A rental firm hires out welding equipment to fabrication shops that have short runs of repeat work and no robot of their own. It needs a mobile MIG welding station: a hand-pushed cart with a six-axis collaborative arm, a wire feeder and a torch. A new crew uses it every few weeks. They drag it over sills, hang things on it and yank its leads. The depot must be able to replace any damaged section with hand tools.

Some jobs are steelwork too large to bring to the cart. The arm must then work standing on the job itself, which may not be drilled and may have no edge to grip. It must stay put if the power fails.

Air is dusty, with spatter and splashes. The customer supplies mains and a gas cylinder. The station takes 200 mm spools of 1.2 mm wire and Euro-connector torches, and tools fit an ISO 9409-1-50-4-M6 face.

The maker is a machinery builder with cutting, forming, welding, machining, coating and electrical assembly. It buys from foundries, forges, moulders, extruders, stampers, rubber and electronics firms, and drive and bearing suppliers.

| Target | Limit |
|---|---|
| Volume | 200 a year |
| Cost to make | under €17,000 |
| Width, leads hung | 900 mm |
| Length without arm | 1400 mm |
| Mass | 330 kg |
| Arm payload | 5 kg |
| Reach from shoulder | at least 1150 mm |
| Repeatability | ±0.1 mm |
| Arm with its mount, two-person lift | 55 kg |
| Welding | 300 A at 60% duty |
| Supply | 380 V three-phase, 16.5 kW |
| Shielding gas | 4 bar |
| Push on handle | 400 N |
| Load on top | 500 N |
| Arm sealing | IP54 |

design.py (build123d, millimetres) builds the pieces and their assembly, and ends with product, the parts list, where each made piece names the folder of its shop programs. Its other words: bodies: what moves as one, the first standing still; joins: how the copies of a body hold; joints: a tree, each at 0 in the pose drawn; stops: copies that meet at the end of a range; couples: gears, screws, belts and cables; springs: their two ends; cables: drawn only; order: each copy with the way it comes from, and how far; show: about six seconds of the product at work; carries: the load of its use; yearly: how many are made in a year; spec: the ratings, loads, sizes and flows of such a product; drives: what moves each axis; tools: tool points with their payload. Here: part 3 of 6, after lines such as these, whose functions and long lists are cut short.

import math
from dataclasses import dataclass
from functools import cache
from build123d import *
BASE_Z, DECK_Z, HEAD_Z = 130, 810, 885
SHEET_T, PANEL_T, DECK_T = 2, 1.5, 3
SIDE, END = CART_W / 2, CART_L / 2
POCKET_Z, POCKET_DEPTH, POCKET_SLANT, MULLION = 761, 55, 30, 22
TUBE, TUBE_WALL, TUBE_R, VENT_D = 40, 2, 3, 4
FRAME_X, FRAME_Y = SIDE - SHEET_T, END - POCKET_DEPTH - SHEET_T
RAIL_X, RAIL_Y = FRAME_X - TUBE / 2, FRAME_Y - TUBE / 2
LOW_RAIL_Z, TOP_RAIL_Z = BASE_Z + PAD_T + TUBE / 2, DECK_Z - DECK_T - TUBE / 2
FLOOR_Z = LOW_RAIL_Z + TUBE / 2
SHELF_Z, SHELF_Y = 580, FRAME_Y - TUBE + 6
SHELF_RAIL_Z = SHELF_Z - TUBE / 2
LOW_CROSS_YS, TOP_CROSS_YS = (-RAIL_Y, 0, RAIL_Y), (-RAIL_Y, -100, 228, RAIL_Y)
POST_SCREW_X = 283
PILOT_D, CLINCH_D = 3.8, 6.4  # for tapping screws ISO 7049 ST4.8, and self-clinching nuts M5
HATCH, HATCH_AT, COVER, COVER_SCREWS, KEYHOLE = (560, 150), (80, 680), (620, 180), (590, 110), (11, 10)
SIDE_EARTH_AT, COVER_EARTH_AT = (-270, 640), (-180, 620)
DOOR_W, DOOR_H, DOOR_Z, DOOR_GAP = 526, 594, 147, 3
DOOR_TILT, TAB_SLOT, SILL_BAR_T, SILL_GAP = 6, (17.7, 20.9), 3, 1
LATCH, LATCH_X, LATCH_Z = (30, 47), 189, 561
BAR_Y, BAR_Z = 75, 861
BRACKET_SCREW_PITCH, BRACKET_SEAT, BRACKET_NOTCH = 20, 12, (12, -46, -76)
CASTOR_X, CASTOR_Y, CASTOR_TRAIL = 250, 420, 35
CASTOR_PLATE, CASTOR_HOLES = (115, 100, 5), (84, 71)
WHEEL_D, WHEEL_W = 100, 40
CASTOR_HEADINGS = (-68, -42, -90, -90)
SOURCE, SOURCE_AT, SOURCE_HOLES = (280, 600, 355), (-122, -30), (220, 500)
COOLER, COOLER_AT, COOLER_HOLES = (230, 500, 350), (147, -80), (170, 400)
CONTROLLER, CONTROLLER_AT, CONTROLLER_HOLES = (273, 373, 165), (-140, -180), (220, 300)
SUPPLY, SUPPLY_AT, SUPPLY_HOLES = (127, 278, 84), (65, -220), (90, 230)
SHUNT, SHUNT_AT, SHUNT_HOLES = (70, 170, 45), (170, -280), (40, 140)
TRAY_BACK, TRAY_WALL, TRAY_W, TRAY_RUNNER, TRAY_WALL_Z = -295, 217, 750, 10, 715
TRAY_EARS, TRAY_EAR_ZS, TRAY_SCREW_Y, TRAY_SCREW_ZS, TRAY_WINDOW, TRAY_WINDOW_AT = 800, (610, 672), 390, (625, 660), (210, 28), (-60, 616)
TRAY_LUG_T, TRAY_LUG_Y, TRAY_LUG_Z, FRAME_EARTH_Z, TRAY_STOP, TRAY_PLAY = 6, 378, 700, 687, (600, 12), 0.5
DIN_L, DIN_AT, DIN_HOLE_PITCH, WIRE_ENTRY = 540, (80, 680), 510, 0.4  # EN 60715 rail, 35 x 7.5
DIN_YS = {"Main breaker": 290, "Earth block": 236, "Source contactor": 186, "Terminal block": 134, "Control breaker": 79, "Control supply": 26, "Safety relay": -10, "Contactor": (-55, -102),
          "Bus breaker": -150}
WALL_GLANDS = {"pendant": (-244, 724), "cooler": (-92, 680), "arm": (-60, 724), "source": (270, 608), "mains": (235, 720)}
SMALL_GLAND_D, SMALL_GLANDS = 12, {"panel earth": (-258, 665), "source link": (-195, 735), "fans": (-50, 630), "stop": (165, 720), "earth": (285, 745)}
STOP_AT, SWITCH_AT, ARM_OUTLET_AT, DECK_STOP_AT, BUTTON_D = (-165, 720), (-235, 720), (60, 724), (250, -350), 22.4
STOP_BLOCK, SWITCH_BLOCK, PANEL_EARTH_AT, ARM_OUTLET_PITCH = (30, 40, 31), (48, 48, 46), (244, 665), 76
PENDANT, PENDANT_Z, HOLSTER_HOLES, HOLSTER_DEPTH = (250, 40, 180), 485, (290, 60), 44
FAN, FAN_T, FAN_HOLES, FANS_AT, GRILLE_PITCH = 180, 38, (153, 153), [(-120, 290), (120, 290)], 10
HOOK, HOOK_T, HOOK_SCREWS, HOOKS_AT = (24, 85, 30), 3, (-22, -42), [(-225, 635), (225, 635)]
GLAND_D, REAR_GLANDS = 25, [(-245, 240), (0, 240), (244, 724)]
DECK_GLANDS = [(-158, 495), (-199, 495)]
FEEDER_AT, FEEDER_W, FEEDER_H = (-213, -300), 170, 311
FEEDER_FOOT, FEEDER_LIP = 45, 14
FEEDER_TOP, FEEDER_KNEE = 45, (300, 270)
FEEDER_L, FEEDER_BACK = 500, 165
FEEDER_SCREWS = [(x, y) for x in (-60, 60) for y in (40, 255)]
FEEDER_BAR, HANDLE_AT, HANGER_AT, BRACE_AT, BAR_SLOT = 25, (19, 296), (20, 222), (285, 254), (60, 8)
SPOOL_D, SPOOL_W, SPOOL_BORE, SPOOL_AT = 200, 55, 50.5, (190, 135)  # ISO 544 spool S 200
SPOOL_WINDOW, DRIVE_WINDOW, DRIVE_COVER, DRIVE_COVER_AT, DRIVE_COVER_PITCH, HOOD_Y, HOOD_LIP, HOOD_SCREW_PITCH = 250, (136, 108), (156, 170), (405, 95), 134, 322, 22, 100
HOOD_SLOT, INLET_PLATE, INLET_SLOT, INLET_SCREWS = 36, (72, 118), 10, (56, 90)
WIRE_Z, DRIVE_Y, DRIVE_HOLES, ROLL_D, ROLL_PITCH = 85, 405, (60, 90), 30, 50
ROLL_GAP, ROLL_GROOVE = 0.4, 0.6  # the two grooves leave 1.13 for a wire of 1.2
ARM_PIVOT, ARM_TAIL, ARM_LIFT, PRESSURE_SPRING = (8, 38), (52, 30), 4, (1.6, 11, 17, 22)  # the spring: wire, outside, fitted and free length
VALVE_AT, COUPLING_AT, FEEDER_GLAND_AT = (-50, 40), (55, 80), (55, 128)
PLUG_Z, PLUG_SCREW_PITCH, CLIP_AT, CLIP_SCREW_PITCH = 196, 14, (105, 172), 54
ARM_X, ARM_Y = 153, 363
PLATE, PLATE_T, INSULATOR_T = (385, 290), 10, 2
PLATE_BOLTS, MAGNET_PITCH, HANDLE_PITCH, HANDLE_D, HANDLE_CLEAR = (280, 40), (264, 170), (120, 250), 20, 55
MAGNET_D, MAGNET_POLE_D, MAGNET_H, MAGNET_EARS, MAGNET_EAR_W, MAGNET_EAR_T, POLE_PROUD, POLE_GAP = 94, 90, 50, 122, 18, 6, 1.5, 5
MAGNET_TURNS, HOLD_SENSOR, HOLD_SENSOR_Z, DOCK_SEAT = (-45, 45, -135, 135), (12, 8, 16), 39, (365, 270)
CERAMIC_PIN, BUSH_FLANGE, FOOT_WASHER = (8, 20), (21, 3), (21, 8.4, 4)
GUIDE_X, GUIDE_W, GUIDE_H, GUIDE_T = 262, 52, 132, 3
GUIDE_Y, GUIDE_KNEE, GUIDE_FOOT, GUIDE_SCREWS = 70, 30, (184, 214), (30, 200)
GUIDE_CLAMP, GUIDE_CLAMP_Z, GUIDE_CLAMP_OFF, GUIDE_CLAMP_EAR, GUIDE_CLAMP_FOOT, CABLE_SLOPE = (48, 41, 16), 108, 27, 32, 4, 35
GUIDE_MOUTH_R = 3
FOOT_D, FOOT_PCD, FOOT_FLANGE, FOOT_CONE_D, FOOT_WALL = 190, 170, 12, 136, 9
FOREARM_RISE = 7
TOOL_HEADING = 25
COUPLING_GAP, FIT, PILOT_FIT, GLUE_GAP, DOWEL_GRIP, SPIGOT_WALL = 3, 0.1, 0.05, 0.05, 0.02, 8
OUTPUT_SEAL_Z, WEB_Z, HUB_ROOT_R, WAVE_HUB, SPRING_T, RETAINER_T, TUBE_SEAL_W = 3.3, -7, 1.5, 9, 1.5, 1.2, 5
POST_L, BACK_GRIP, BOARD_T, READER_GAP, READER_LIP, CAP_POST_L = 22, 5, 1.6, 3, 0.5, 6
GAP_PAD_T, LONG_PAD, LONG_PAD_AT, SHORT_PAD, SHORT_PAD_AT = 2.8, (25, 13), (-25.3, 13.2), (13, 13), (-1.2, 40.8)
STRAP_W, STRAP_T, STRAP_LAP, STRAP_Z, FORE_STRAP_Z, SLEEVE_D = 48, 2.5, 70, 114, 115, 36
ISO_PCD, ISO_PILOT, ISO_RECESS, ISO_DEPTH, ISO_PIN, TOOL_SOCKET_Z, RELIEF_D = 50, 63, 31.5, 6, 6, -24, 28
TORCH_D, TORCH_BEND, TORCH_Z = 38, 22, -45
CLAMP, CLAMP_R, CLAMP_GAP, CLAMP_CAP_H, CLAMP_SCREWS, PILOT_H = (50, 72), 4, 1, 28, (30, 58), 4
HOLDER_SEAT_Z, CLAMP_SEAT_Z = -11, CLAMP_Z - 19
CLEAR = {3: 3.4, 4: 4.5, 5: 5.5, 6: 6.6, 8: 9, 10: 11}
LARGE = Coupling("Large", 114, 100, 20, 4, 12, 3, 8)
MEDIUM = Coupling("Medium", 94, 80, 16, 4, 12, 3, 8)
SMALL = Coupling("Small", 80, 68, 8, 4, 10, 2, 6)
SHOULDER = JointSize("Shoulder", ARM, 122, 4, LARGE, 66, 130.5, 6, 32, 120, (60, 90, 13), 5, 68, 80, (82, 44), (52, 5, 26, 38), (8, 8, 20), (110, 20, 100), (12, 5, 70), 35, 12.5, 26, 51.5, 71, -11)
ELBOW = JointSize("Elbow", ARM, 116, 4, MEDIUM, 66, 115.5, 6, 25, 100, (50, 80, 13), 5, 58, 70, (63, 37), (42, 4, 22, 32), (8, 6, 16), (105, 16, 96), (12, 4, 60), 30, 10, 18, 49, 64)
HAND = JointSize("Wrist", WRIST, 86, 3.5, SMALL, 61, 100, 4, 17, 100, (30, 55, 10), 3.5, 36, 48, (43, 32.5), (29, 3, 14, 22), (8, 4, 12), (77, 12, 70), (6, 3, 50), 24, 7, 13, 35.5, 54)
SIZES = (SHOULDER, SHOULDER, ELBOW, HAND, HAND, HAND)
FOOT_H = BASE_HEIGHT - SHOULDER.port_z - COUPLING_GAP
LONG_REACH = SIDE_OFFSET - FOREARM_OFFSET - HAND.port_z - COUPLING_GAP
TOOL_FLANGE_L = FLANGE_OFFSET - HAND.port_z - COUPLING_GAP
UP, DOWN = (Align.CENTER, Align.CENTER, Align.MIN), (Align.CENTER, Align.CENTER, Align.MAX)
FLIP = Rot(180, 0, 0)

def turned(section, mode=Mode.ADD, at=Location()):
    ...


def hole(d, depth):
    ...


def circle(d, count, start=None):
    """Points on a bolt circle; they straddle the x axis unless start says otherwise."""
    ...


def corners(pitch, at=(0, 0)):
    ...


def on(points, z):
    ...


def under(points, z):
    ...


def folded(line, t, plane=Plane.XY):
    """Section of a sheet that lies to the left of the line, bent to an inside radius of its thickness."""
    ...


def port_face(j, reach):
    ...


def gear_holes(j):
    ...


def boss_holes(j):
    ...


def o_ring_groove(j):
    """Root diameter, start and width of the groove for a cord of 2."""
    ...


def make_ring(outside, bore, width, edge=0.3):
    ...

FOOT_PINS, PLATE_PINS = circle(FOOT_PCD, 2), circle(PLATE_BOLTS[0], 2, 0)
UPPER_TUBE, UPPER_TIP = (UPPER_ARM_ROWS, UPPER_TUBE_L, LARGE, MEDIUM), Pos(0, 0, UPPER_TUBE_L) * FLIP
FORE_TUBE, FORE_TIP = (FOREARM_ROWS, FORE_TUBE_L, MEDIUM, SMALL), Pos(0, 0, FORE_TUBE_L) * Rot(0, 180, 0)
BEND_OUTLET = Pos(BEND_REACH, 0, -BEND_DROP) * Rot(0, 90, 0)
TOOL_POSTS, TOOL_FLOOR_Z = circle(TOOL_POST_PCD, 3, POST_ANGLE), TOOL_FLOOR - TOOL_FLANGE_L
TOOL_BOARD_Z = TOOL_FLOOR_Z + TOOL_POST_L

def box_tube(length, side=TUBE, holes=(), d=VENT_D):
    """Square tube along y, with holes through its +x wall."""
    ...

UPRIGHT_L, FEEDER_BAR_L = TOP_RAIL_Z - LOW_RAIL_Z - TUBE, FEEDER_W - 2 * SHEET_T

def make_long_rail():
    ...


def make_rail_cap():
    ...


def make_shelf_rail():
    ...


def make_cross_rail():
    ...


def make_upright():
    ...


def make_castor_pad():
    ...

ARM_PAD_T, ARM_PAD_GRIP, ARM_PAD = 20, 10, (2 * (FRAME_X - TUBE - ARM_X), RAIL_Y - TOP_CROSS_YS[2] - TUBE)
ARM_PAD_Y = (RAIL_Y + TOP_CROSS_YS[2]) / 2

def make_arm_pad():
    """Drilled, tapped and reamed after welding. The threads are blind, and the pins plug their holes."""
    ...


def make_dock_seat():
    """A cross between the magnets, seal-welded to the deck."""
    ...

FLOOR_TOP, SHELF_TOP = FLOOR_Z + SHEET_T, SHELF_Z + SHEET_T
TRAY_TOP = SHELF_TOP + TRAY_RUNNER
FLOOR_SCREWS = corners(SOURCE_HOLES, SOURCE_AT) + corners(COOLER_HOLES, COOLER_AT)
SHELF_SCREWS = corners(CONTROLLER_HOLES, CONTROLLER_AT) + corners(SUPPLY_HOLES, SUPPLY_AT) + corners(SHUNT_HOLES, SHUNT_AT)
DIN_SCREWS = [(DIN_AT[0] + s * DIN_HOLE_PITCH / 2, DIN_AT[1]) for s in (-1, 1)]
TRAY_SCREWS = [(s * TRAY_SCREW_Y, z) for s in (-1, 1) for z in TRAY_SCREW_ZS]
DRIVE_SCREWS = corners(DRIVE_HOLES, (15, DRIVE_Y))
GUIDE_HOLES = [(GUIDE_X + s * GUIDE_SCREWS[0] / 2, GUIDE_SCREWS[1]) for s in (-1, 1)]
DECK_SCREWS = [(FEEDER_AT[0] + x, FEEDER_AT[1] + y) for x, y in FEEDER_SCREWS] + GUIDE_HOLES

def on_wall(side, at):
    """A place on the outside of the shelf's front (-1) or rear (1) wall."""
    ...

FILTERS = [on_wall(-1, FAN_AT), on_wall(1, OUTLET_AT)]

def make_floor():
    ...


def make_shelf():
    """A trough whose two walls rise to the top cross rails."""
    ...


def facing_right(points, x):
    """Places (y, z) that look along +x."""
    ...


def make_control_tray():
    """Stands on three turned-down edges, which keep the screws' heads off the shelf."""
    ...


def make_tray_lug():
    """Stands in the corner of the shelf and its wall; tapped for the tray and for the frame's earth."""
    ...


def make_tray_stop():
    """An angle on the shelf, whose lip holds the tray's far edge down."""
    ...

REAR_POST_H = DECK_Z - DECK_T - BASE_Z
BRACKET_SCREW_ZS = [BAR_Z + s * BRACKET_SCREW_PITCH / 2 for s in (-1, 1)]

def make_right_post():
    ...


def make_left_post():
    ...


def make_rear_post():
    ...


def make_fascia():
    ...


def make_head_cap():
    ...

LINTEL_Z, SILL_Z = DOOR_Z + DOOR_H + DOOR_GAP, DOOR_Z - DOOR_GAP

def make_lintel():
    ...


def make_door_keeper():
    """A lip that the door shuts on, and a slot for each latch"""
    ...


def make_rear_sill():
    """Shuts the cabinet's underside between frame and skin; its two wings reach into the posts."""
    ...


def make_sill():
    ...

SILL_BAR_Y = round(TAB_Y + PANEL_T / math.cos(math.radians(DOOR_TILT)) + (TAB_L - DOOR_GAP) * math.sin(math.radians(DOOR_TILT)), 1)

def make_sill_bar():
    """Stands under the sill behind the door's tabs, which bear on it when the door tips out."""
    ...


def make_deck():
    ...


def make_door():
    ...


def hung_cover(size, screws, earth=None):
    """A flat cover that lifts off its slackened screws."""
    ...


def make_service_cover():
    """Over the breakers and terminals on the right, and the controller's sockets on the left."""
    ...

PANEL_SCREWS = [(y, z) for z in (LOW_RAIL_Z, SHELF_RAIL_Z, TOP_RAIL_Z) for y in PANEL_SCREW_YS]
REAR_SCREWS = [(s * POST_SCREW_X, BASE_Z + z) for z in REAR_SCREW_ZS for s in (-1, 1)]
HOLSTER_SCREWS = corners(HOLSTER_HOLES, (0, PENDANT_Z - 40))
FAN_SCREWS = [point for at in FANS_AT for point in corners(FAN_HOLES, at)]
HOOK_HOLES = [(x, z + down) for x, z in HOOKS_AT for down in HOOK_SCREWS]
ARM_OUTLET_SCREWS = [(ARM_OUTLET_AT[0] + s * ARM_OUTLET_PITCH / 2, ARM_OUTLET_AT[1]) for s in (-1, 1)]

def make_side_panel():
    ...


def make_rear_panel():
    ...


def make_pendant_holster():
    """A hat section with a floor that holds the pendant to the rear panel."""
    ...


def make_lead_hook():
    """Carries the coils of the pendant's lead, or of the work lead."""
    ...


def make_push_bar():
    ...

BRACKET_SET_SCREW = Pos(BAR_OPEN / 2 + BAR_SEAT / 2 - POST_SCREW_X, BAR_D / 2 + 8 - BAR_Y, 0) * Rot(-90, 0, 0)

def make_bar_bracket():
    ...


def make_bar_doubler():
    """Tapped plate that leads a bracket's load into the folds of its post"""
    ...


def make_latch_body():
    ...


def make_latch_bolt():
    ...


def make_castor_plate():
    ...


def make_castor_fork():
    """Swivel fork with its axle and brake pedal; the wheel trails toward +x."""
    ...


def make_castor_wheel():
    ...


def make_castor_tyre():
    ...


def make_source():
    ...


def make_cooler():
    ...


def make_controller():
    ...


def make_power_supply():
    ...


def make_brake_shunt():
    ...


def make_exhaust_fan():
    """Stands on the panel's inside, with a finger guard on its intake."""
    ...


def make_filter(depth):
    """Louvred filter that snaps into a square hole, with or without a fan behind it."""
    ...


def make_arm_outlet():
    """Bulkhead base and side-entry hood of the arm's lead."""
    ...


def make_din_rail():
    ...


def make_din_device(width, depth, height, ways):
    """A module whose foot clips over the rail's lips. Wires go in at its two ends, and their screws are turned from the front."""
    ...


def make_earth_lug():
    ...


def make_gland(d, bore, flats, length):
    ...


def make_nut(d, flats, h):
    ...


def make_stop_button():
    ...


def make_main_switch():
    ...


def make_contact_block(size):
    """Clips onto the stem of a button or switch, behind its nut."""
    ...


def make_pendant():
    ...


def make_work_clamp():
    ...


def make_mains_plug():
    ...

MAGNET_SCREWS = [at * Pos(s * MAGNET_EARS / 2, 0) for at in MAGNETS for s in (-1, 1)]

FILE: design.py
@cache
def make_base_insulator():
    with BuildPart() as board:
        with BuildSketch():
            Circle(FOOT_D / 2 + 3)
            with Locations(circle(FOOT_PCD, 4) + FOOT_PINS):
                Circle(5.5, mode=Mode.SUBTRACT)
        extrude(amount=INSULATOR_T)
    return board.part


@cache
def make_insulating_bush():
    with BuildPart() as bush:
        turned([(8.3, -FOOT_FLANGE - 1.5), (10.8, -FOOT_FLANGE - 1.5, 0.4), (10.8, 0), (BUSH_FLANGE[0], 0), BUSH_FLANGE, (8.3, BUSH_FLANGE[1])])
    return bush.part


@cache
def make_magnet():
    pole = -PLATE_T - POLE_PROUD
    with BuildPart() as magnet:
        turned([(0, pole), (MAGNET_POLE_D, pole, 0.5), (MAGNET_POLE_D, 0), (MAGNET_D, 0), (MAGNET_D, MAGNET_H, 2), (26, MAGNET_H), (26, MAGNET_H + 5), (0, MAGNET_H + 5)])
        with BuildSketch():
            SlotCenterToCenter(MAGNET_EARS, MAGNET_EAR_W)
        extrude(amount=MAGNET_EAR_T)
        with Locations((0, 0, MAGNET_H)):
            Box(10, 56, 16, align=UP)
        with Locations((0, MAGNET_D / 2, HOLD_SENSOR_Z)):
            Box(HOLD_SENSOR[0], 2 * HOLD_SENSOR[1], HOLD_SENSOR[2])
        with Locations([(s * MAGNET_EARS / 2, 0, MAGNET_EAR_T) for s in (-1, 1)]):
            hole(CLEAR[6], MAGNET_EAR_T)
    return magnet.part


@cache
def make_bow_handle():
    x, z = HANDLE_PITCH[0] / 2, HANDLE_CLEAR + HANDLE_D / 2
    with BuildPart() as handle:
        with BuildLine(Plane.XZ):
            FilletPolyline((-x, 0), (-x, z), (x, z), (x, 0), radius=HANDLE_D)
        with BuildSketch():
            with Locations((-x, 0)):
                Circle(HANDLE_D / 2)
        sweep()
        with Locations(under([(-x, 0), (x, 0)], 0)):
            hole(8, 18)
    return handle.part


ON_GUIDE = Pos(GUIDE_X, GUIDE_Y + GUIDE_T, GUIDE_CLAMP_Z) * Rot(0, CABLE_SLOPE, 0) * Rot(-90, 0, 0)
GUIDE_STUD = ON_GUIDE * Pos(0, GUIDE_CLAMP_EAR)


@cache
def make_cable_guide():
    line = [(GUIDE_Y, GUIDE_H), (GUIDE_Y, GUIDE_KNEE), (GUIDE_FOOT[0], 0), (GUIDE_FOOT[1], 0)]
    with BuildPart() as guide:
        extrude(folded(line, GUIDE_T, Plane.YZ.offset(GUIDE_X)), amount=GUIDE_W / 2, both=True)
        for places, d in ((on(GUIDE_HOLES, GUIDE_T), CLEAR[5]), (GUIDE_STUD, 5)):
            with Locations(places):
                hole(d, GUIDE_T)
    return guide.part


@cache
def make_guide_clamp():
    """Closes round the torch cable behind the guide, and lets it slide along x as the arm draws on it."""
    outside, bore, w = GUIDE_CLAMP
    with BuildPart() as clamp:
        Box(w, w, GUIDE_CLAMP_OFF, align=UP)
        with BuildSketch():
            with Locations((0, GUIDE_CLAMP_EAR / 2)):
                SlotCenterToCenter(GUIDE_CLAMP_EAR, w - 2, rotation=90)
        extrude(amount=GUIDE_CLAMP_FOOT)
        with Locations(Pos(0, 0, GUIDE_CLAMP_OFF) * Rot(0, 90, 0)):
            Cylinder(outside / 2, w)
            Cylinder(bore / 2, w, mode=Mode.SUBTRACT)
        fillet(clamp.edges().filter_by(GeomType.CIRCLE).filter_by(lambda e: math.isclose(e.radius, bore / 2)), GUIDE_MOUTH_R)
        with Locations((0, GUIDE_CLAMP_EAR, GUIDE_CLAMP_FOOT)):
            hole(CLEAR[5], GUIDE_CLAMP_FOOT)
    return clamp.part


@cache
def make_round_socket(thread, shell, grip, length, stud=0):
    with BuildPart() as socket:
        if stud:
            Cylinder(thread / 4, grip + stud, align=DOWN)
        turned([(0, -grip), (thread, -grip, 0.4), (thread, 0), (shell, 0), (shell, 3), (shell - 3, 3), (shell - 3, 9), (shell, 9), (shell, 0.7 * length, 1), (0.7 * shell, length), (0, length)])
    return socket.part


# ================================================================ wire feeder
def feeder_edge(z):
    """How far the sides' front edge stands forward at that height."""
    return -FEEDER_FOOT * (1 - z / FEEDER_H)


FEEDER_LEAN = math.degrees(math.atan(FEEDER_FOOT / FEEDER_H))
FEEDER_FRONT = Plane((0, -FEEDER_FOOT, 0), (1, 0, 0), (0, FEEDER_FOOT, FEEDER_H))
PLUG_AT = Pos(-FEEDER_W / 2, -5, PLUG_Z)
CLIP, CLIP_REACH = Pos(FEEDER_W / 2 - SHEET_T, *CLIP_AT) * Rot(-FEEDER_LEAN, 0, 0), 19
CLIP_SCREWS = [Pos(SHEET_T, 0, s * CLIP_SCREW_PITCH / 2) * Rot(0, 90, 0) for s in (-1, 1)]
DRIVE_COVER_PLACE = Plane((-FEEDER_W / 2, *DRIVE_COVER_AT), (0, -1, 0), (-1, 0, 0)).location
DRIVE_COVER_SCREWS = [(0, s * DRIVE_COVER_PITCH / 2 + 2) for s in (-1, 1)]
INLET_PLACE = Pos(0, HOOD_Y - SHEET_T, 0) * Rot(90, 0, 0)
INLET_MIDDLE = (0, 2 * SHEET_T + INLET_PLATE[1] / 2)
INLET_HOLES = corners(INLET_SCREWS, INLET_MIDDLE)
HOOD_SCREWS = [Pos(s * HOOD_SCREW_PITCH / 2, FEEDER_L, FEEDER_BACK - 14) * Rot(-90, 0, 0) for s in (-1, 1)]


def feeder_side():
    """The right-hand side: a plate with its front edge turned in."""
    t, x, top = SHEET_T, FEEDER_W / 2, FEEDER_H
    back = 2 * t / math.cos(math.radians(FEEDER_LEAN))
    with BuildPart() as side:
        with BuildSketch(Plane.YZ.offset(x - t)):
            Polygon((feeder_edge(0) + back, 0), (FEEDER_L, 0), (FEEDER_L, FEEDER_BACK), FEEDER_KNEE, (FEEDER_TOP, top), (feeder_edge(top) + back, top), align=None)
        extrude(amount=t)
        extrude(folded([(x - FEEDER_LIP, 0), (x, 0), (x, 10)], t, FEEDER_FRONT.offset(5)), amount=FEEDER_H - 12, dir=FEEDER_FRONT.z_dir)
    return side.part


@cache
def make_feeder_right():
    with BuildPart() as side:
        add(feeder_side())
        with Locations(Pos(FEEDER_W / 2, *SPOOL_AT) * Rot(0, 90, 0)):
            hole(CLEAR[10], SHEET_T)
        with Locations([CLIP * at for at in CLIP_SCREWS]):
            hole(CLEAR[4], SHEET_T)
    return side.part


PLUG_SCREWS = [Pos(0, 16 + s * PLUG_SCREW_PITCH / 2, -6) * Rot(0, -90, 0) for s in (-1, 1)]


@cache
def make_feeder_left():
    with BuildPart() as side:
        add(mirror(feeder_side(), Plane.YZ, mode=Mode.PRIVATE))
        with BuildSketch(Plane.YZ.offset(-FEEDER_W / 2)):
            with Locations(SPOOL_AT):
                Circle(SPOOL_WINDOW / 2)
            with Locations(DRIVE_COVER_AT):
                RectangleRounded(*DRIVE_WINDOW, 15)
        extrude(amount=SHEET_T, mode=Mode.SUBTRACT)
        with Locations([DRIVE_COVER_PLACE * at for at in on(DRIVE_COVER_SCREWS, 0)]):
            hole(CLINCH_D, SHEET_T)
        with Locations([PLUG_AT * at for at in PLUG_SCREWS]):
            hole(CLEAR[4], SHEET_T)
    return side.part


@cache
def make_feeder_base():
    t = SHEET_T
    with BuildPart() as base:
        extrude(folded([(10 - FEEDER_FOOT, 0), (FEEDER_L, 0), (FEEDER_L, FEEDER_BACK - 2 * t - 1)], t, Plane.YZ), amount=FEEDER_W / 2 - t, both=True)
        for places, d in ((on(FEEDER_SCREWS, t), 6), (on(DRIVE_SCREWS, t), 5), (HOOD_SCREWS, PILOT_D)):
            with Locations(places):
                hole(d, t)
        for (x, z), d in (((0, WIRE_Z), 26.4), (VALVE_AT, 12.4), (COUPLING_AT, 20.4), (FEEDER_GLAND_AT, 20.4)):
            with Locations(Pos(x, FEEDER_L, z) * Rot(-90, 0, 0)):
                hole(d, t)
    return base.part


@cache
def make_feeder_hood():
    """Bulkhead and roof over the drive and the live terminals; the slot lets it lift off the wire's live inlet, and keeps the steel 14 clear of it."""
    t, (knee_y, knee_z) = SHEET_T, FEEDER_KNEE
    roof = lambda y: knee_z + (FEEDER_BACK - knee_z) * (y - knee_y) / (FEEDER_L - knee_y) - t - 0.3
    with BuildPart() as hood:
        extrude(folded([(HOOD_Y, t), (HOOD_Y, roof(HOOD_Y)), (FEEDER_L, roof(FEEDER_L)), (FEEDER_L, FEEDER_BACK - HOOD_LIP)], t, Plane.YZ), amount=FEEDER_W / 2 - t - 0.5, both=True)
        with BuildSketch(Plane.XZ.offset(-HOOD_Y)):
            Rectangle(HOOD_SLOT, 2 * WIRE_Z + HOOD_SLOT)
        extrude(amount=t, mode=Mode.SUBTRACT)
        with Locations([INLET_PLACE * at for at in on(INLET_HOLES, 0)]):
            hole(PILOT_D, t)
        with Locations([at * Pos(0, 0, t) for at in HOOD_SCREWS]):
            hole(6, t)
    return hood.part


@cache
def make_inlet_insulator():
    """Shuts the hood's slot round the inlet."""
    with BuildPart() as plate:
        with BuildSketch():
            with Locations(INLET_MIDDLE):
                RectangleRounded(*INLET_PLATE, 4)
            SlotCenterToCenter(2 * WIRE_Z, INLET_SLOT, rotation=90, mode=Mode.SUBTRACT)
            with Locations(INLET_HOLES):
                Circle(CLEAR[5] / 2, mode=Mode.SUBTRACT)
        extrude(amount=INSULATOR_T)
    return plate.part


@cache
def make_drive_cover():
    return hung_cover(DRIVE_COVER, DRIVE_COVER_SCREWS)


@cache
def make_feeder_bar():
    with BuildPart() as bar:
        add(box_tube(FEEDER_BAR_L, FEEDER_BAR))
        with BuildSketch(Plane.YZ.offset(FEEDER_BAR / 2)):
            SlotOverall(*BAR_SLOT)
        extrude(amount=-TUBE_WALL, mode=Mode.SUBTRACT)
    return bar.part


@cache
def make_spool_spindle():
    with BuildPart() as spindle:
        turned([(0, 16), (10, 16), (10, 0), (60, 0), (60, 8, 1), (24, 8), (24, 112), (34, 112), (34, 120, 1), (0, 120)])
    return spindle.part


HUB_SEAT = FEEDER_W / 2 - SHEET_T - SPOOL_W / 2

@cache
def make_spool_hub():
    with BuildPart() as hub:
        turned([(24.2, 8), (84, 8), (84, 12), (56, 14), (56, HUB_SEAT - 4), (100, HUB_SEAT - 4), (100, HUB_SEAT), (50, HUB_SEAT), (50, 126, 1), (36, 126), (36, 112), (24.2, 112)])
        with Locations((44.5, 0, HUB_SEAT)):
            Cylinder(4.5, 10, align=UP)
    return hub.part


@cache
def make_spool():
    w = SPOOL_W
    with BuildPart() as spool:
        turned([(SPOOL_BORE, 0), (SPOOL_D, 0), (SPOOL_D, 5), (SPOOL_D - 24, 5), (SPOOL_D - 24, w - 5), (SPOOL_D, w - 5), (SPOOL_D, w), (SPOOL_BORE, w)])
        with Locations(Pos(44.5, 0, 0) * FLIP):
            hole(10, 14)
    return spool.part


@cache
def make_spool_nut():
    with BuildPart() as nut:
        turned([(50, 0), (76, 0), (76, 4), (62, 5), (62, 14, 1), (50, 14)])
    return nut.part


ROLLS = [(DRIVE_Y + s * ROLL_PITCH / 2, WIRE_Z + k * (ROLL_D + ROLL_GAP) / 2) for k in (-1, 1) for s in (-1, 1)]
PINION = (DRIVE_Y, WIRE_Z - ROLL_D / 2 - 8)
ARM_PINS = [Pos(18, DRIVE_Y + s * ARM_PIVOT[0], WIRE_Z + ARM_PIVOT[1]) * Rot(0, -90, 0) for s in (-1, 1)]
SPRING_SEATS = [Pos(22, DRIVE_Y + s * ARM_TAIL[0], WIRE_Z + ARM_TAIL[1]) for s in (-1, 1)]


def roll_pin(y, z):
    with Locations(Pos(18, y, z) * Rot(0, -90, 0)):
        Cylinder(5, 24, align=UP)
        with Locations((0, 0, 24)):
            Cylinder(8, 4, align=UP)


@cache
def make_wire_drive():
    """Four-roll block with wire guides, the pivots and spring knobs of its pressure arms, worm gearbox and 24 V motor."""
    fitted_l = PRESSURE_SPRING[2]
    with BuildPart() as drive:
        with Locations((15, DRIVE_Y, SHEET_T)):
            Box(DRIVE_HOLES[0] + 14, DRIVE_HOLES[1] + 14, 8, align=UP)
        with Locations((24, DRIVE_Y, SHEET_T + 8)):
            Box(12, 76, 40, align=UP)
        with Locations((24, DRIVE_Y, WIRE_Z - 1)):
            Box(12, 120, 39, align=DOWN)
        with Locations((28.05, DRIVE_Y, WIRE_Z - 1)):
            Box(3.9, 28, 47, align=UP)
        with Locations(Pos(30, *PINION) * Rot(0, 90, 0)):
            Cylinder(32, 46, align=UP)
        with Locations((54, DRIVE_Y + 14, PINION[1] + 10)):
            Cylinder(16, 30, align=UP)
        with Locations((54, DRIVE_Y + 14, PINION[1] + 36)):
            Cylinder(26, 85, align=UP)
        for s, pivot, seat in zip((-1, 1), ARM_PINS, SPRING_SEATS):
            with Locations((6, DRIVE_Y + s * 52, WIRE_Z)):
                Box(26, 12, 16)
            with Locations((22, DRIVE_Y + s * 58, WIRE_Z - 1)):
                Box(8, 4, ARM_TAIL[1] - 7, align=UP)
            turned([(0, -9), (6, -9), (6, 0.1), (9, 0.1), (9, 2), (0, 2)], at=pivot)
            turned([(0, -32), (4, -32), (4, 3.3), (7, 3.3), (7, fitted_l), (20, fitted_l), (17, fitted_l + 22, 2), (0, fitted_l + 22)], at=seat)
        for y, z in ROLLS[:2]:
            roll_pin(y, z)
        with Locations(Pos(0, HOOD_Y - 10, WIRE_Z) * Rot(-90, 0, 0)):
            Cylinder(4, DRIVE_Y - HOOD_Y - 46, align=UP)
        with Locations(Pos(18, *PINION) * Rot(0, -90, 0)):
            hole(10.1, 30)
        with Locations(on(DRIVE_SCREWS, SHEET_T + 8)):
            hole(CLEAR[5], 8)
        with Locations(Pos(0, HOOD_Y - 10, WIRE_Z) * Rot(90, 0, 0)):
            hole(2, FEEDER_L - HOOD_Y)
    return drive.part


@cache
def make_pressure_arm(side):
    """Carries an upper roll; its spring presses the roll on the wire with about 200 N."""
    outline = [(2, 44), (2, 32), (17, 8), (33, 8), (42, ARM_TAIL[1] - 8), (60, ARM_TAIL[1] - 8), (60, ARM_TAIL[1]), (36, ARM_TAIL[1]), (14, 44)]
    with BuildPart() as arm:
        with BuildSketch(Plane.YZ.offset(18)):
            Polygon(*[(DRIVE_Y + side * y, WIRE_Z + z) for y, z in outline[::side]], align=None)
        extrude(amount=8)
        roll_pin(*ROLLS[2 + (side > 0)])
        with Locations(ARM_PINS[side > 0]):
            hole(6.1, 8)
        with Locations(SPRING_SEATS[side > 0]):
            Box(4.4, 7, 8, align=DOWN, mode=Mode.SUBTRACT)
    return arm.part


@cache
def make_pressure_spring():
    wire, outside, length, _ = PRESSURE_SPRING
    with BuildPart() as spring:
        with BuildLine() as coil:
            Helix((length - wire) / 6, length - wire, (outside - wire) / 2, center=(0, 0, wire / 2))
        with BuildSketch(Plane(coil.line @ 0, z_dir=coil.line % 0)):
            Circle(wire / 2)
        sweep(is_frenet=True)
    return spring.part


@cache
def make_feed_roll():
    with BuildPart() as roll:
        turned([(10.1, 0.1), (ROLL_D - 0.2, 0.1), (ROLL_D - 0.2, 10), (24, 10), (24, 12), (ROLL_D, 12, 0.5), (ROLL_D, 18 - ROLL_GROOVE), (ROLL_D - 2 * ROLL_GROOVE, 18),
                (ROLL_D, 18 + ROLL_GROOVE), (ROLL_D, 23.9, 0.5), (10.1, 23.9)])
    return roll.part


@cache
def make_feed_pinion():
    d = 2 * (math.hypot(ROLL_PITCH / 2, 8) - ROLL_D / 2) - 0.2
    with BuildPart() as pinion:
        turned([(0, -29.9), (10, -29.9), (10, 0.1), (d, 0.1), (d, 10, 0.5), (0, 10)])
    return pinion.part


@cache
def make_torch_socket():
    with BuildPart() as socket:
        turned([(0, -35), (8, -35), (8, -14), (26, -14, 1), (26, 0), (44, 0), (44, 10), (48, 10), (48, 36, 2), (42, 36), (SLEEVE_D + 2, 95), (0, 95)])
    return socket.part


@cache
def make_gas_valve():
    with BuildPart() as valve:
        turned([(4, -30), (8, -30, 0.8), (8, -10), (12, -10), (12, 0), (20, 0), (20, 36), (8, 36), (8, 50), (4, 50)])
        with Locations((0, 20, 19)):
            Box(24, 28, 26)
    return valve.part


@cache
def make_lead_plug():
    """Hood and parking base of the long lead's connector, beside the left-hand side's front edge."""
    with BuildPart() as plug:
        with Locations((-2.5, -2, 4)):
            Box(5, 64, 34)
        with Locations(Pos(29, -48, 8) * Rot(0, 12, 0)):
            Box(54, 36, 36)
            fillet(plug.edges(Select.LAST).filter_by(lambda e: abs(e.length - 54) < 0.1), 5)
            with Locations((-26, 0, 0)):
                Box(10, 42, 42)
            with Locations(Pos(-14, 0, 27) * Rot(90, 0, 0)):
                Torus(9, 2.5)
            with Locations((-25, 0, -28)):
                Box(12, 34, 16)
            with Locations(Pos(-22, 0, -6) * Rot(90, 0, 0)):
                Cylinder(3.5, 48)
        with Locations([at * Pos(0, 0, 5) for at in PLUG_SCREWS]):
            hole(CLEAR[4], 5)
    return plug.part


@cache
def make_plug_clip():
    """Parks the long lead's other plug inside the right-hand side."""
    with BuildPart() as clip:
        Box(5, 18, CLIP_SCREW_PITCH + 14, align=(Align.MAX, Align.CENTER, Align.CENTER))
        with Locations((-CLIP_REACH, 0, 0)):
            Cylinder(15, 16)
            Cylinder(13.48, 16, mode=Mode.SUBTRACT)
            Box(15, 25.8, 16, align=(Align.MAX, Align.CENTER, Align.CENTER), mode=Mode.SUBTRACT)
        with Locations(CLIP_SCREWS):
            hole(4, 5 + SHEET_T)
    return clip.part


@cache
def make_arm_plug():
    with BuildPart() as plug:
        turned([(0, -35), (19, -35), (27, -15), (27, 25, 1), (22, 25), (22, 12), (0, 12)])
    return plug.part


# ================================================================ screws, nuts and pins
@cache
def make_screw(standard, size, length):
    cap, key = {3: (5.5, 2.5), 4: (7, 3), 5: (8.5, 4), 6: (10, 5), 8: (13, 6), 10: (16, 8)}[size]
    shank = [(0, -length), (size, -length, min(0.12 * size, 0.6))]
    if standard == 4762:
        head, top, deep = [(size, 0), (cap, 0), (cap, size, 0.08 * size), (0, size)], size, 0.55 * size
    elif standard == 7380:
        d, top = {3: 5.7, 4: 7.6, 5: 9.5, 6: 10.5}[size], 0.55 * size
        head, key, deep = [(size, 0), (d, 0), (d, 0.15 * top), (0.9 * d, 0.4 * top), (0.68 * d, 0.78 * top), (0.45 * d, top), (0, top)], 0.6 * size, 0.35 * size
    elif standard == 10642:
        head, top, key, deep = [(size, -0.62 * size), (2.24 * size, 0), (0, 0)], 0, 0.6 * size, 0.44 * size
    elif standard == 4026:
        head, top, key, deep = [(size, 0), (0, 0)], 0, size / 2, 0.4 * size
    else:
        head, top = [(size, 0), (0, 0)], 0.64 * size
    with BuildPart() as screw:
        turned(shank + head)
        with BuildSketch(Plane.XY.offset(top)):
            RegularPolygon((cap if standard == 4017 else key) / 2, 6, major_radius=False)
        extrude(amount=-top) if standard == 4017 else extrude(amount=-deep, mode=Mode.SUBTRACT)
    return screw.part


@cache
def make_tapping_screw(size, length):
    with BuildPart() as screw:
        turned([(0, -length), (1, -length), (size, 0.8 * size - length), (size, 0), (9.1, 0), (9.1, 2.3), (6.1, 4), (0, 4)])
        with Locations(Pos(0, 0, 4), Pos(0, 0, 4) * Rot(0, 0, 90)):
            Box(4.8, 1, 2.5, align=DOWN, mode=Mode.SUBTRACT)
    return screw.part


@cache
def make_dowel(d, length):
    with BuildPart() as dowel:
        turned([(0, 0), (d, 0, d / 10), (d, length, d / 10), (0, length)])
    return dowel.part


@cache
def make_clinch_stud(size, length):
    with BuildPart() as stud:
        turned([(0, 0), (size, 0), (size, length, 0.6), (0, length)])
    return stud.part


@cache
def make_clinch_nut():
    with BuildPart() as nut:
        turned([(5, -0.9), (CLINCH_D, -0.9), (CLINCH_D, 0), (8.7, 0), (8.7, 2), (5, 2)])
    return nut.part


# ================================================================ where things stand
def port(j, reach=None):
    return port_face(j, reach or j.reach)


# The arm, from the foot out. A socket's frame looks out of it; each output flange plugs into one.
DOCK = Pos(ARM_X, ARM_Y, DECK_Z)
PLATE_AT = DOCK * Pos(0, 0, SHEET_T)
FOOT_AT = PLATE_AT * Pos(0, 0, PLATE_T + INSULATOR_T)
PLUG_IN, PLUG_ON = Pos(0, 0, COUPLING_GAP), Pos(0, 0, -COUPLING_GAP)
OUT_1 = FOOT_AT * Pos(0, 0, FOOT_H) * PLUG_IN
JOINT_1 = OUT_1 * Rot(0, 0, 180)
OUT_2 = JOINT_1 * port(SHOULDER) * PLUG_IN
JOINT_2 = OUT_2 * Rot(0, 0, 180)
UPPER_AT = JOINT_2 * port(SHOULDER)
JOINT_3 = UPPER_AT * UPPER_TIP * port(ELBOW).inverse()
OUT_3 = JOINT_3 * Rot(0, 0, -90 - FOREARM_RISE)
BEND_AT = OUT_3 * PLUG_ON
FORE_AT = BEND_AT * BEND_OUTLET
JOINT_4 = FORE_AT * FORE_TIP * port(HAND).inverse()
OUT_4 = JOINT_4 * Rot(0, 0, 90 - FOREARM_RISE)
JOINT_5 = OUT_4 * PLUG_ON * port(HAND, LONG_REACH).inverse()
OUT_5 = JOINT_5 * Rot(0, 0, 90 - TOOL_HEADING)
JOINT_6 = OUT_5 * PLUG_ON * port(HAND).inverse()
OUT_6 = JOINT_6
FLANGE_AT = OUT_6 * PLUG_ON
MOUNT_AT = FLANGE_AT * Pos(0, 0, -TOOL_FLANGE_L)
TORCH_AT = MOUNT_AT * Pos(0, 0, TORCH_Z) * Rot(0, 90, 0)
HOUSINGS = (JOINT_1, JOINT_2, JOINT_3, JOINT_4, JOINT_5, JOINT_6)
OUTPUTS = (OUT_1, OUT_2, OUT_3, OUT_4, OUT_5, OUT_6)
ROTORS = [at * Rot(0, 0, 180) for at in HOUSINGS]
SOCKETS = [(LARGE, OUT_1 * PLUG_ON), (LARGE, OUT_2 * PLUG_ON), (LARGE, UPPER_AT), (MEDIUM, UPPER_AT * UPPER_TIP), (LARGE, BEND_AT), (MEDIUM, FORE_AT),
           (SMALL, FORE_AT * FORE_TIP), (SMALL, OUT_4 * PLUG_ON), (SMALL, OUT_5 * PLUG_ON), (SMALL, FLANGE_AT)]
UPPER_STRAP_AT, FORE_STRAP_AT = UPPER_AT * Rot(0, 0, -50), FORE_AT * Rot(0, 0, -125)


def fitted(frames, which, places=lambda j: 0):
    """The places of a part in each joint of that size or family; places gives its height, or a list of places."""
    spots = lambda j: [Pos(0, 0, p)] if isinstance(p := places(j), (int, float)) else p
    return [frame * spot for frame, j in zip(frames, SIZES) if which in (j, j.family, None) for spot in spots(j)]


def coupled(which, places):
    return [frame * place for c, frame in SOCKETS if c in which for place in places(c)]


def rotor_bearings(j):
    return [Pos(0, 0, j.front_bearing_z), Pos(0, 0, j.wall_z)]


def gear_screws(j):
    return on(gear_holes(j), j.gear_head_z)


def boss_screws(j):
    return on(boss_holes(j), j.cup_z + j.boss[1])


def output_seal(j):
    return [Pos(0, 0, OUTPUT_SEAL_Z) * FLIP]


def heat_block(j):
    return [j.board * Pos(0, 0, BOARD_T + GAP_PAD_T)]


def tube_bearing(j):
    return j.reader_z + READER_LIP


def o_ring(j):
    return o_ring_groove(j)[1] + o_ring_groove(j)[2] / 2


def dowel(c):
    return [Pos(c.dowel_r, 0, 2 - c.dowel_l)]


DOOR_AT = Pos(0, -END, DOOR_Z)
LATCHES = [DOOR_AT * Pos(s * LATCH_X, 0, LATCH_Z) for s in (-1, 1)]
BRACKETS = [Pos(POST_SCREW_X, -END, BAR_Z), Pos(-POST_SCREW_X, -END, BAR_Z) * Rot(0, 180, 0)]
BRACKET_BOLTS = [Pos(s * POST_SCREW_X, -END, z) * Rot(90, 0, 0) for s in (1, -1) for z in BRACKET_SCREW_ZS]
CASTORS = on(corners((2 * CASTOR_X, 2 * CASTOR_Y)), BASE_Z)
FORKS = [at * Rot(0, 0, heading) for at, heading in zip(CASTORS, CASTOR_HEADINGS)]
WHEELS = [at * Pos(CASTOR_TRAIL, 0, WHEEL_D / 2 - BASE_Z) * Rot(90, 0, 0) for at in FORKS]
SIDES = [Plane.YZ.offset(x).location for x in (FRAME_X, -FRAME_X - PANEL_T)]
ON_SIDES = lambda points, out=0: [at * p for at, places in zip(SIDES, (on(points, PANEL_T + out), under(points, -out))) for p in places]
COVERS = [at * Pos(*HATCH_AT, z) for at, z in zip(SIDES, (PANEL_T, -PANEL_T))]
REAR = Plane((0, END, 0), (-1, 0, 0), (0, 1, 0)).location
ON_REAR = lambda points: [REAR * at for at in on(points, SHEET_T)]
HOLSTER_AT = Pos(0, END + SHEET_T, PENDANT_Z - 90)
IN_WALL = lambda glands: [on_wall(1, at) * Pos(0, 0, -SHEET_T) * FLIP for at in glands.values()]
GLANDS = on(DECK_GLANDS, DECK_Z) + ON_REAR(REAR_GLANDS) + IN_WALL(WALL_GLANDS)
GLAND_NUTS = [at * Pos(0, 0, -DECK_T if k < len(DECK_GLANDS) else -SHEET_T) * FLIP for k, at in enumerate(GLANDS)]
STOP_BUTTONS = [ON_REAR([STOP_AT])[0], Pos(*DECK_STOP_AT, DECK_Z)]
HOOKS = [Pos(-x, END + SHEET_T, z) for x, z in HOOKS_AT]
# Earth points, each on bare metal: the frame, then rear panel, side panels and service covers, whose screws go in from outside
FRAME_EARTH = facing_right([(TRAY_SCREW_Y, FRAME_EARTH_Z)], TRAY_WALL - SHEET_T)[0]
SKIN_EARTHS = [*ON_REAR([PANEL_EARTH_AT]), *ON_SIDES([SIDE_EARTH_AT]), *ON_SIDES([COVER_EARTH_AT], PANEL_T)]
EARTHS = [FRAME_EARTH, *(at * Pos(0, 0, -PANEL_T if k else -SHEET_T) * FLIP for k, at in enumerate(SKIN_EARTHS))]
DIN = lambda y: facing_right([(y, DIN_AT[1])], TRAY_WALL)[0]
DIN_SIZES = {"Terminal block": (48, 70, 50, 3), "Earth block": (48, 70, 50, 4), "Main breaker": (54, 82, 76, 3), "Control breaker": (54, 82, 76, 3), "Control supply": (40, 90, 100, 4),
             "Safety relay": (22.5, 99, 114, 4), "Contactor": (45, 85, 95, 3), "Bus breaker": (18, 82, 76, 1), "Source contactor": (45, 85, 95, 3)}
ON_DECK = Pos(0, 0, DECK_Z)
FEEDER = Pos(*FEEDER_AT, DECK_Z)
SPINDLE_AT = FEEDER * Pos(FEEDER_W / 2 - SHEET_T, *SPOOL_AT) * Rot(0, -90, 0)
FEED_ROLLS = [FEEDER * Pos(18, y, z) * Rot(0, -90, 0) for y, z in ROLLS]
PINION_AT = FEEDER * Pos(18, *PINION) * Rot(0, -90, 0)
FEEDER_WALL = lambda x, z: FEEDER * Pos(x, FEEDER_L, z) * Rot(-90, 0, 0)
BEHIND_WALL = Pos(0, 0, -SHEET_T) * FLIP
VALVE = FEEDER_WALL(*VALVE_AT) * BEHIND_WALL
COUPLINGS = [FEEDER_WALL(*COUPLING_AT), FEEDER_WALL(*FEEDER_GLAND_AT)]
CLINCH_NUTS = [*under(DECK_SCREWS, DECK_Z - DECK_T), *(at * Pos(0, 0, -PANEL_T) * FLIP for at in ON_SIDES(corners(COVER_SCREWS, HATCH_AT))),
               *(FEEDER * DRIVE_COVER_PLACE * at for at in under(DRIVE_COVER_SCREWS, -SHEET_T))]
WORK_CLAMP_AT, MAINS_PLUG_AT = Pos(317, 1000, 0) * Rot(0, 0, 180), Pos(130, 960, 29) * Rot(90, 0, 0)

# Loose screws of the cart, base and feeder: standard, size, length and where their heads bear
TAPPING = 7049
SCREWS = {
    "Castor bolt": (4017, 10, 16, [at * p for at in CASTORS for p in under(corners(CASTOR_HOLES), -CASTOR_PLATE[2])]),
    "Bracket screw": (4762, 6, 20, [at * Pos(0, 0, BRACKET_SEAT) for at in BRACKET_BOLTS]),
    "Bar set screw": (4026, 6, 8, [at * BRACKET_SET_SCREW for at in BRACKETS]),
    "Side screw": (TAPPING, 4.8, 9.5, ON_SIDES(PANEL_SCREWS)),
    "Cover screw": (7380, 5, 8, ON_SIDES(corners(COVER_SCREWS, HATCH_AT), PANEL_T)),
    "Rear screw": (TAPPING, 4.8, 9.5, ON_REAR(REAR_SCREWS)),
    "Holster screw": (TAPPING, 4.8, 9.5, [at * Pos(0, 0, SHEET_T) for at in ON_REAR(HOLSTER_SCREWS)]),
    "Hook screw": (TAPPING, 4.8, 13, [at * Pos(0, 0, 3) for at in ON_REAR(HOOK_HOLES + ARM_OUTLET_SCREWS)]),
    "Fan screw": (TAPPING, 4.8, 13, ON_REAR(FAN_SCREWS)),
    "Floor screw": (7380, 6, 10, under(FLOOR_SCREWS, FLOOR_Z)),
    "Shelf screw": (7380, 5, 10, under(SHELF_SCREWS, TRAY_TOP - SHEET_T)),
    "Rail screw": (TAPPING, 4.8, 9.5, facing_right(DIN_SCREWS, TRAY_WALL + 1)),
    "Tray screw": (7380, 5, 10, facing_right(TRAY_SCREWS, TRAY_WALL)),
    "Earth screw": (7380, 5, 12, [FRAME_EARTH * Pos(0, 0, 1.6), *SKIN_EARTHS]),
    "Plate bolt": (4762, 10, 25, [PLATE_AT * p for p in on(corners(PLATE_BOLTS), PLATE_T)]),
    "Magnet screw": (4762, 6, 14, [PLATE_AT * p * Pos(0, 0, MAGNET_EAR_T) for p in MAGNET_SCREWS]),
    "Handle screw": (10642, 8, 25, [PLATE_AT * p * Pos(0, 0, -0.05) for p in under(corners(HANDLE_PITCH), 0)]),
    "Guide screw": (7380, 5, 10, on(GUIDE_HOLES, DECK_Z + GUIDE_T)),
    "Foot bolt": (4762, 8, 30, [FOOT_AT * p for p in on(circle(FOOT_PCD, 4), FOOT_FLANGE + BUSH_FLANGE[1] + FOOT_WASHER[2])]),
    "Feeder screw": (7380, 5, 8, [FEEDER * p for p in on(FEEDER_SCREWS, SHEET_T)]),
    "Hood screw": (TAPPING, 4.8, 9.5, [FEEDER * at * Pos(0, 0, SHEET_T) for at in HOOD_SCREWS]),
    "Inlet screw": (TAPPING, 4.8, 9.5, [FEEDER * INLET_PLACE * at for at in on(INLET_HOLES, INSULATOR_T)]),
    "Drive cover screw": (7380, 5, 8, [FEEDER * DRIVE_COVER_PLACE * p for p in on(DRIVE_COVER_SCREWS, PANEL_T)]),
    "Clip screw": (7380, 4, 6, [FEEDER * CLIP * at for at in CLIP_SCREWS]),
    "Spindle bolt": (4017, 10, 16, [SPINDLE_AT * Pos(0, 0, -SHEET_T) * FLIP]),
    "Plug screw": (4762, 4, 12, [FEEDER * PLUG_AT * p * Pos(0, 0, 5) for p in PLUG_SCREWS]),
    "Tool board screw": (7380, 3, 5, [FLANGE_AT * p for p in on(TOOL_POSTS, TOOL_BOARD_Z + BOARD_T)]),
    "Holder screw": (4762, 6, 20, [MOUNT_AT * p for p in under(circle(ISO_PCD, 4), HOLDER_SEAT_Z)]),
    "Clamp screw": (4762, 5, 30, [MOUNT_AT * p for p in under(corners(CLAMP_SCREWS), CLAMP_SEAT_Z)]),
}


def screws(name):
    standard, size, length, places = SCREWS[name]
    return [at * (make_tapping_screw(size, length) if standard == TAPPING else make_screw(standard, size, length)) for at in places]


if __name__ == "__main__":
    assembly = Compound(children=[
        *[Rot(0, 0, a) * Pos(RAIL_X, 0, z) * make_long_rail() for z in (LOW_RAIL_Z, TOP_RAIL_Z) for a in (0, 180)],  # Long rail
        *[Rot(0, 0, a) * Pos(RAIL_X, s * FRAME_Y, z) * Rot(-90 * s, 0, 0) * make_rail_cap() for z in (LOW_RAIL_Z, TOP_RAIL_Z) for a in (0, 180) for s in (-1, 1)],  # Rail cap
        *[Rot(0, 0, a) * Pos(RAIL_X, 0, SHELF_RAIL_Z) * make_shelf_rail() for a in (0, 180)],  # Shelf rail
        *[Pos(0, y, z) * Rot(0, 0, 90) * Rot(0, 90, 0) * make_cross_rail() for z, ys in ((LOW_RAIL_Z, LOW_CROSS_YS), (TOP_RAIL_Z, TOP_CROSS_YS)) for y in ys],  # Cross rail
        *[Pos(x, y, (LOW_RAIL_Z + TOP_RAIL_Z) / 2) * Rot(0, 0, 180 * (x > 0)) * Rot(90, 0, 0) * make_upright() for x, y in corners((2 * RAIL_X, 2 * RAIL_Y))],  # Upright
        *[at * make_castor_pad() for at in CASTORS],  # Castor pad
        Pos(ARM_X, ARM_PAD_Y, DECK_Z - DECK_T - ARM_PAD_T) * make_arm_pad(),  # Arm pad-1
        Pos(0, 0, FLOOR_Z) * make_floor(),  # Floor-1
        Pos(0, 0, SHELF_Z) * make_shelf(),  # Shelf-1
        *[Pos(TRAY_WALL - SHEET_T - TRAY_LUG_T / 2, 0, 0) * Rot(0, 0, a) * make_tray_lug() for a in (0, 180)],  # Tray lug
        Pos(TRAY_BACK - 2 * TRAY_PLAY, 0, SHELF_TOP) * make_tray_stop(),  # Tray stop-1
        Pos(0, 0, BASE_Z) * make_right_post(),  # Right post-1
        Pos(0, 0, BASE_Z) * make_left_post(),  # Left post-1
        *[at * make_rear_post() for at in (Pos(0, 0, BASE_Z) * Rot(0, 0, 180), Pos(0, 0, BASE_Z + REAR_POST_H) * FLIP)],  # Rear post
        Pos(0, -END, SILL_Z) * make_sill(),  # Sill-1
        Pos(0, END, SILL_Z) * Rot(0, 0, 180) * make_rear_sill(),  # Rear sill-1
        Pos(0, SILL_BAR_Y + SILL_BAR_T - END, BASE_Z) * Rot(90, 0, 0) * make_sill_bar(),  # Sill bar-1
        Pos(0, -END, LINTEL_Z) * make_lintel(),  # Lintel-1
        Pos(0, -END, LINTEL_Z) * make_door_keeper(),  # Door keeper-1
        Pos(0, 0, POCKET_Z) * make_fascia(),  # Fascia-1
        Pos(0, 0, HEAD_Z) * make_head_cap(),  # Head cap-1
        Pos(0, 0, DECK_Z - DECK_T) * make_deck(),  # Deck-1
        DOCK * make_dock_seat(),  # Dock seat-1
        *[at * make_clinch_nut() for at in CLINCH_NUTS],  # Clinch nut
        DOOR_AT * make_door(),  # Door-1
        *[at * make_latch_body() for at in LATCHES],  # Latch body
        *[at * make_latch_bolt() for at in LATCHES],  # Latch bolt
        *[at * make_side_panel() for at in SIDES],  # Side panel
        *screws("Side screw"),  # Side screw
        *[at * make_service_cover() for at in COVERS],  # Service cover
        *screws("Cover screw"),  # Cover screw
        REAR * make_rear_panel(),  # Rear panel-1
        *screws("Rear screw"),  # Rear screw
        *[REAR * at * make_exhaust_fan() for at in under(FANS_AT, 0)],  # Exhaust fan
        *screws("Fan screw"),  # Fan screw
        *[at * make_lead_hook() for at in HOOKS],  # Lead hook
        ON_REAR([ARM_OUTLET_AT])[0] * make_arm_outlet(),  # Arm outlet-1
        *screws("Hook screw"),  # Hook screw
        FILTERS[0] * make_filter(50),  # Filter fan-1
        FILTERS[1] * make_filter(16),  # Outlet filter-1
        Pos(0, -END - BAR_Y, BAR_Z) * Rot(0, 90, 0) * make_push_bar(),  # Push bar-1
        *[at * make_bar_bracket() for at in BRACKETS],  # Bar bracket
        *[at * make_bar_doubler() for at in BRACKETS],  # Bar doubler
        *screws("Bracket screw"),  # Bracket screw
        *screws("Bar set screw"),  # Bar set screw
        *[at * make_castor_plate() for at in CASTORS],  # Castor plate
        *[at * make_castor_fork() for at in FORKS],  # Castor fork
        *[at * make_castor_wheel() for at in WHEELS],  # Castor wheel
        *[at * make_castor_tyre() for at in WHEELS],  # Castor tyre
        *screws("Castor bolt"),  # Castor bolt
        Pos(*SOURCE_AT, FLOOR_TOP) * make_source(),  # Welding source-1

        Pos(*COOLER_AT, FLOOR_TOP) * make_cooler(),  # Water cooler-1
        *screws("Floor screw"),  # Floor screw
        Location() * make_control_tray(),  # Control tray-1
        *screws("Tray screw"),  # Tray screw
        Pos(*CONTROLLER_AT, TRAY_TOP) * make_controller(),  # Controller-1
        Pos(*SUPPLY_AT, TRAY_TOP) * make_power_supply(),  # Drive supply-1
        Pos(*SHUNT_AT, TRAY_TOP) * make_brake_shunt(),  # Brake shunt-1
        *screws("Shelf screw"),  # Shelf screw
        DIN(DIN_AT[0]) * make_din_rail(),  # DIN rail-1
        *screws("Rail screw"),  # Rail screw
        *[at * make_ring(10, 5.3, 0.6, 0) for at in EARTHS],  # Earth washer
        *[at * Pos(0, 0, 0.6) * make_earth_lug() for at in EARTHS],  # Earth lug
        *screws("Earth screw"),  # Earth screw
        *[at * Pos(0, 0, 1.6) * make_nut(5, 8, 4.7) for at in EARTHS[1:]],  # Earth nut
        DIN(DIN_YS["Terminal block"]) * make_din_device(*DIN_SIZES["Terminal block"]),  # Terminal block-1
        DIN(DIN_YS["Earth block"]) * make_din_device(*DIN_SIZES["Earth block"]),  # Earth block-1
        DIN(DIN_YS["Main breaker"]) * make_din_device(*DIN_SIZES["Main breaker"]),  # Main breaker-1
        DIN(DIN_YS["Control breaker"]) * make_din_device(*DIN_SIZES["Control breaker"]),  # Control breaker-1
        DIN(DIN_YS["Bus breaker"]) * make_din_device(*DIN_SIZES["Bus breaker"]),  # Bus breaker-1
        DIN(DIN_YS["Control supply"]) * make_din_device(*DIN_SIZES["Control supply"]),  # Control supply-1
        DIN(DIN_YS["Safety relay"]) * make_din_device(*DIN_SIZES["Safety relay"]),  # Safety relay-1
        *[DIN(x) * make_din_device(*DIN_SIZES["Contactor"]) for x in DIN_YS["Contactor"]],  # Contactor
        DIN(DIN_YS["Source contactor"]) * make_din_device(*DIN_SIZES["Source contactor"]),  # Source contactor-1
        *[at * make_stop_button() for at in STOP_BUTTONS],  # Stop button
        ON_REAR([SWITCH_AT])[0] * make_main_switch(),  # Main switch-1
        *[at * make_contact_block(STOP_BLOCK) for at in STOP_BUTTONS],  # Stop contacts
        ON_REAR([SWITCH_AT])[0] * make_contact_block(SWITCH_BLOCK),  # Switch block-1
        *[at * make_nut(22, 28, 6) for at in (*(at * BEHIND_WALL for at in ON_REAR([STOP_AT, SWITCH_AT])), *under([DECK_STOP_AT], DECK_Z - DECK_T))],  # Button nut
        *[at * make_gland(GLAND_D, 17.5, 30, 28) for at in GLANDS],  # Gland
        *[at * make_nut(GLAND_D, 32, 6) for at in GLAND_NUTS],  # Gland nut
        *[at * make_gland(SMALL_GLAND_D, 6.5, 15, 22) for at in IN_WALL(SMALL_GLANDS)],  # Small gland
        *[on_wall(1, at) * make_nut(SMALL_GLAND_D, 17, 5) for at in SMALL_GLANDS.values()],  # Small gland nut
        HOLSTER_AT * make_pendant_holster(),  # Pendant holster-1
        *screws("Holster screw"),  # Holster screw
        HOLSTER_AT * Pos(0, PENDANT[1] / 2 + 1, 0) * make_pendant(),  # Pendant-1
        WORK_CLAMP_AT * make_work_clamp(),  # Work clamp-1
        MAINS_PLUG_AT * make_mains_plug(),  # Mains plug-1

        FEEDER * make_feeder_base(),  # Feeder base-1
        FEEDER * make_feeder_right(),  # Feeder right side-1
        FEEDER * make_feeder_left(),  # Feeder left side-1
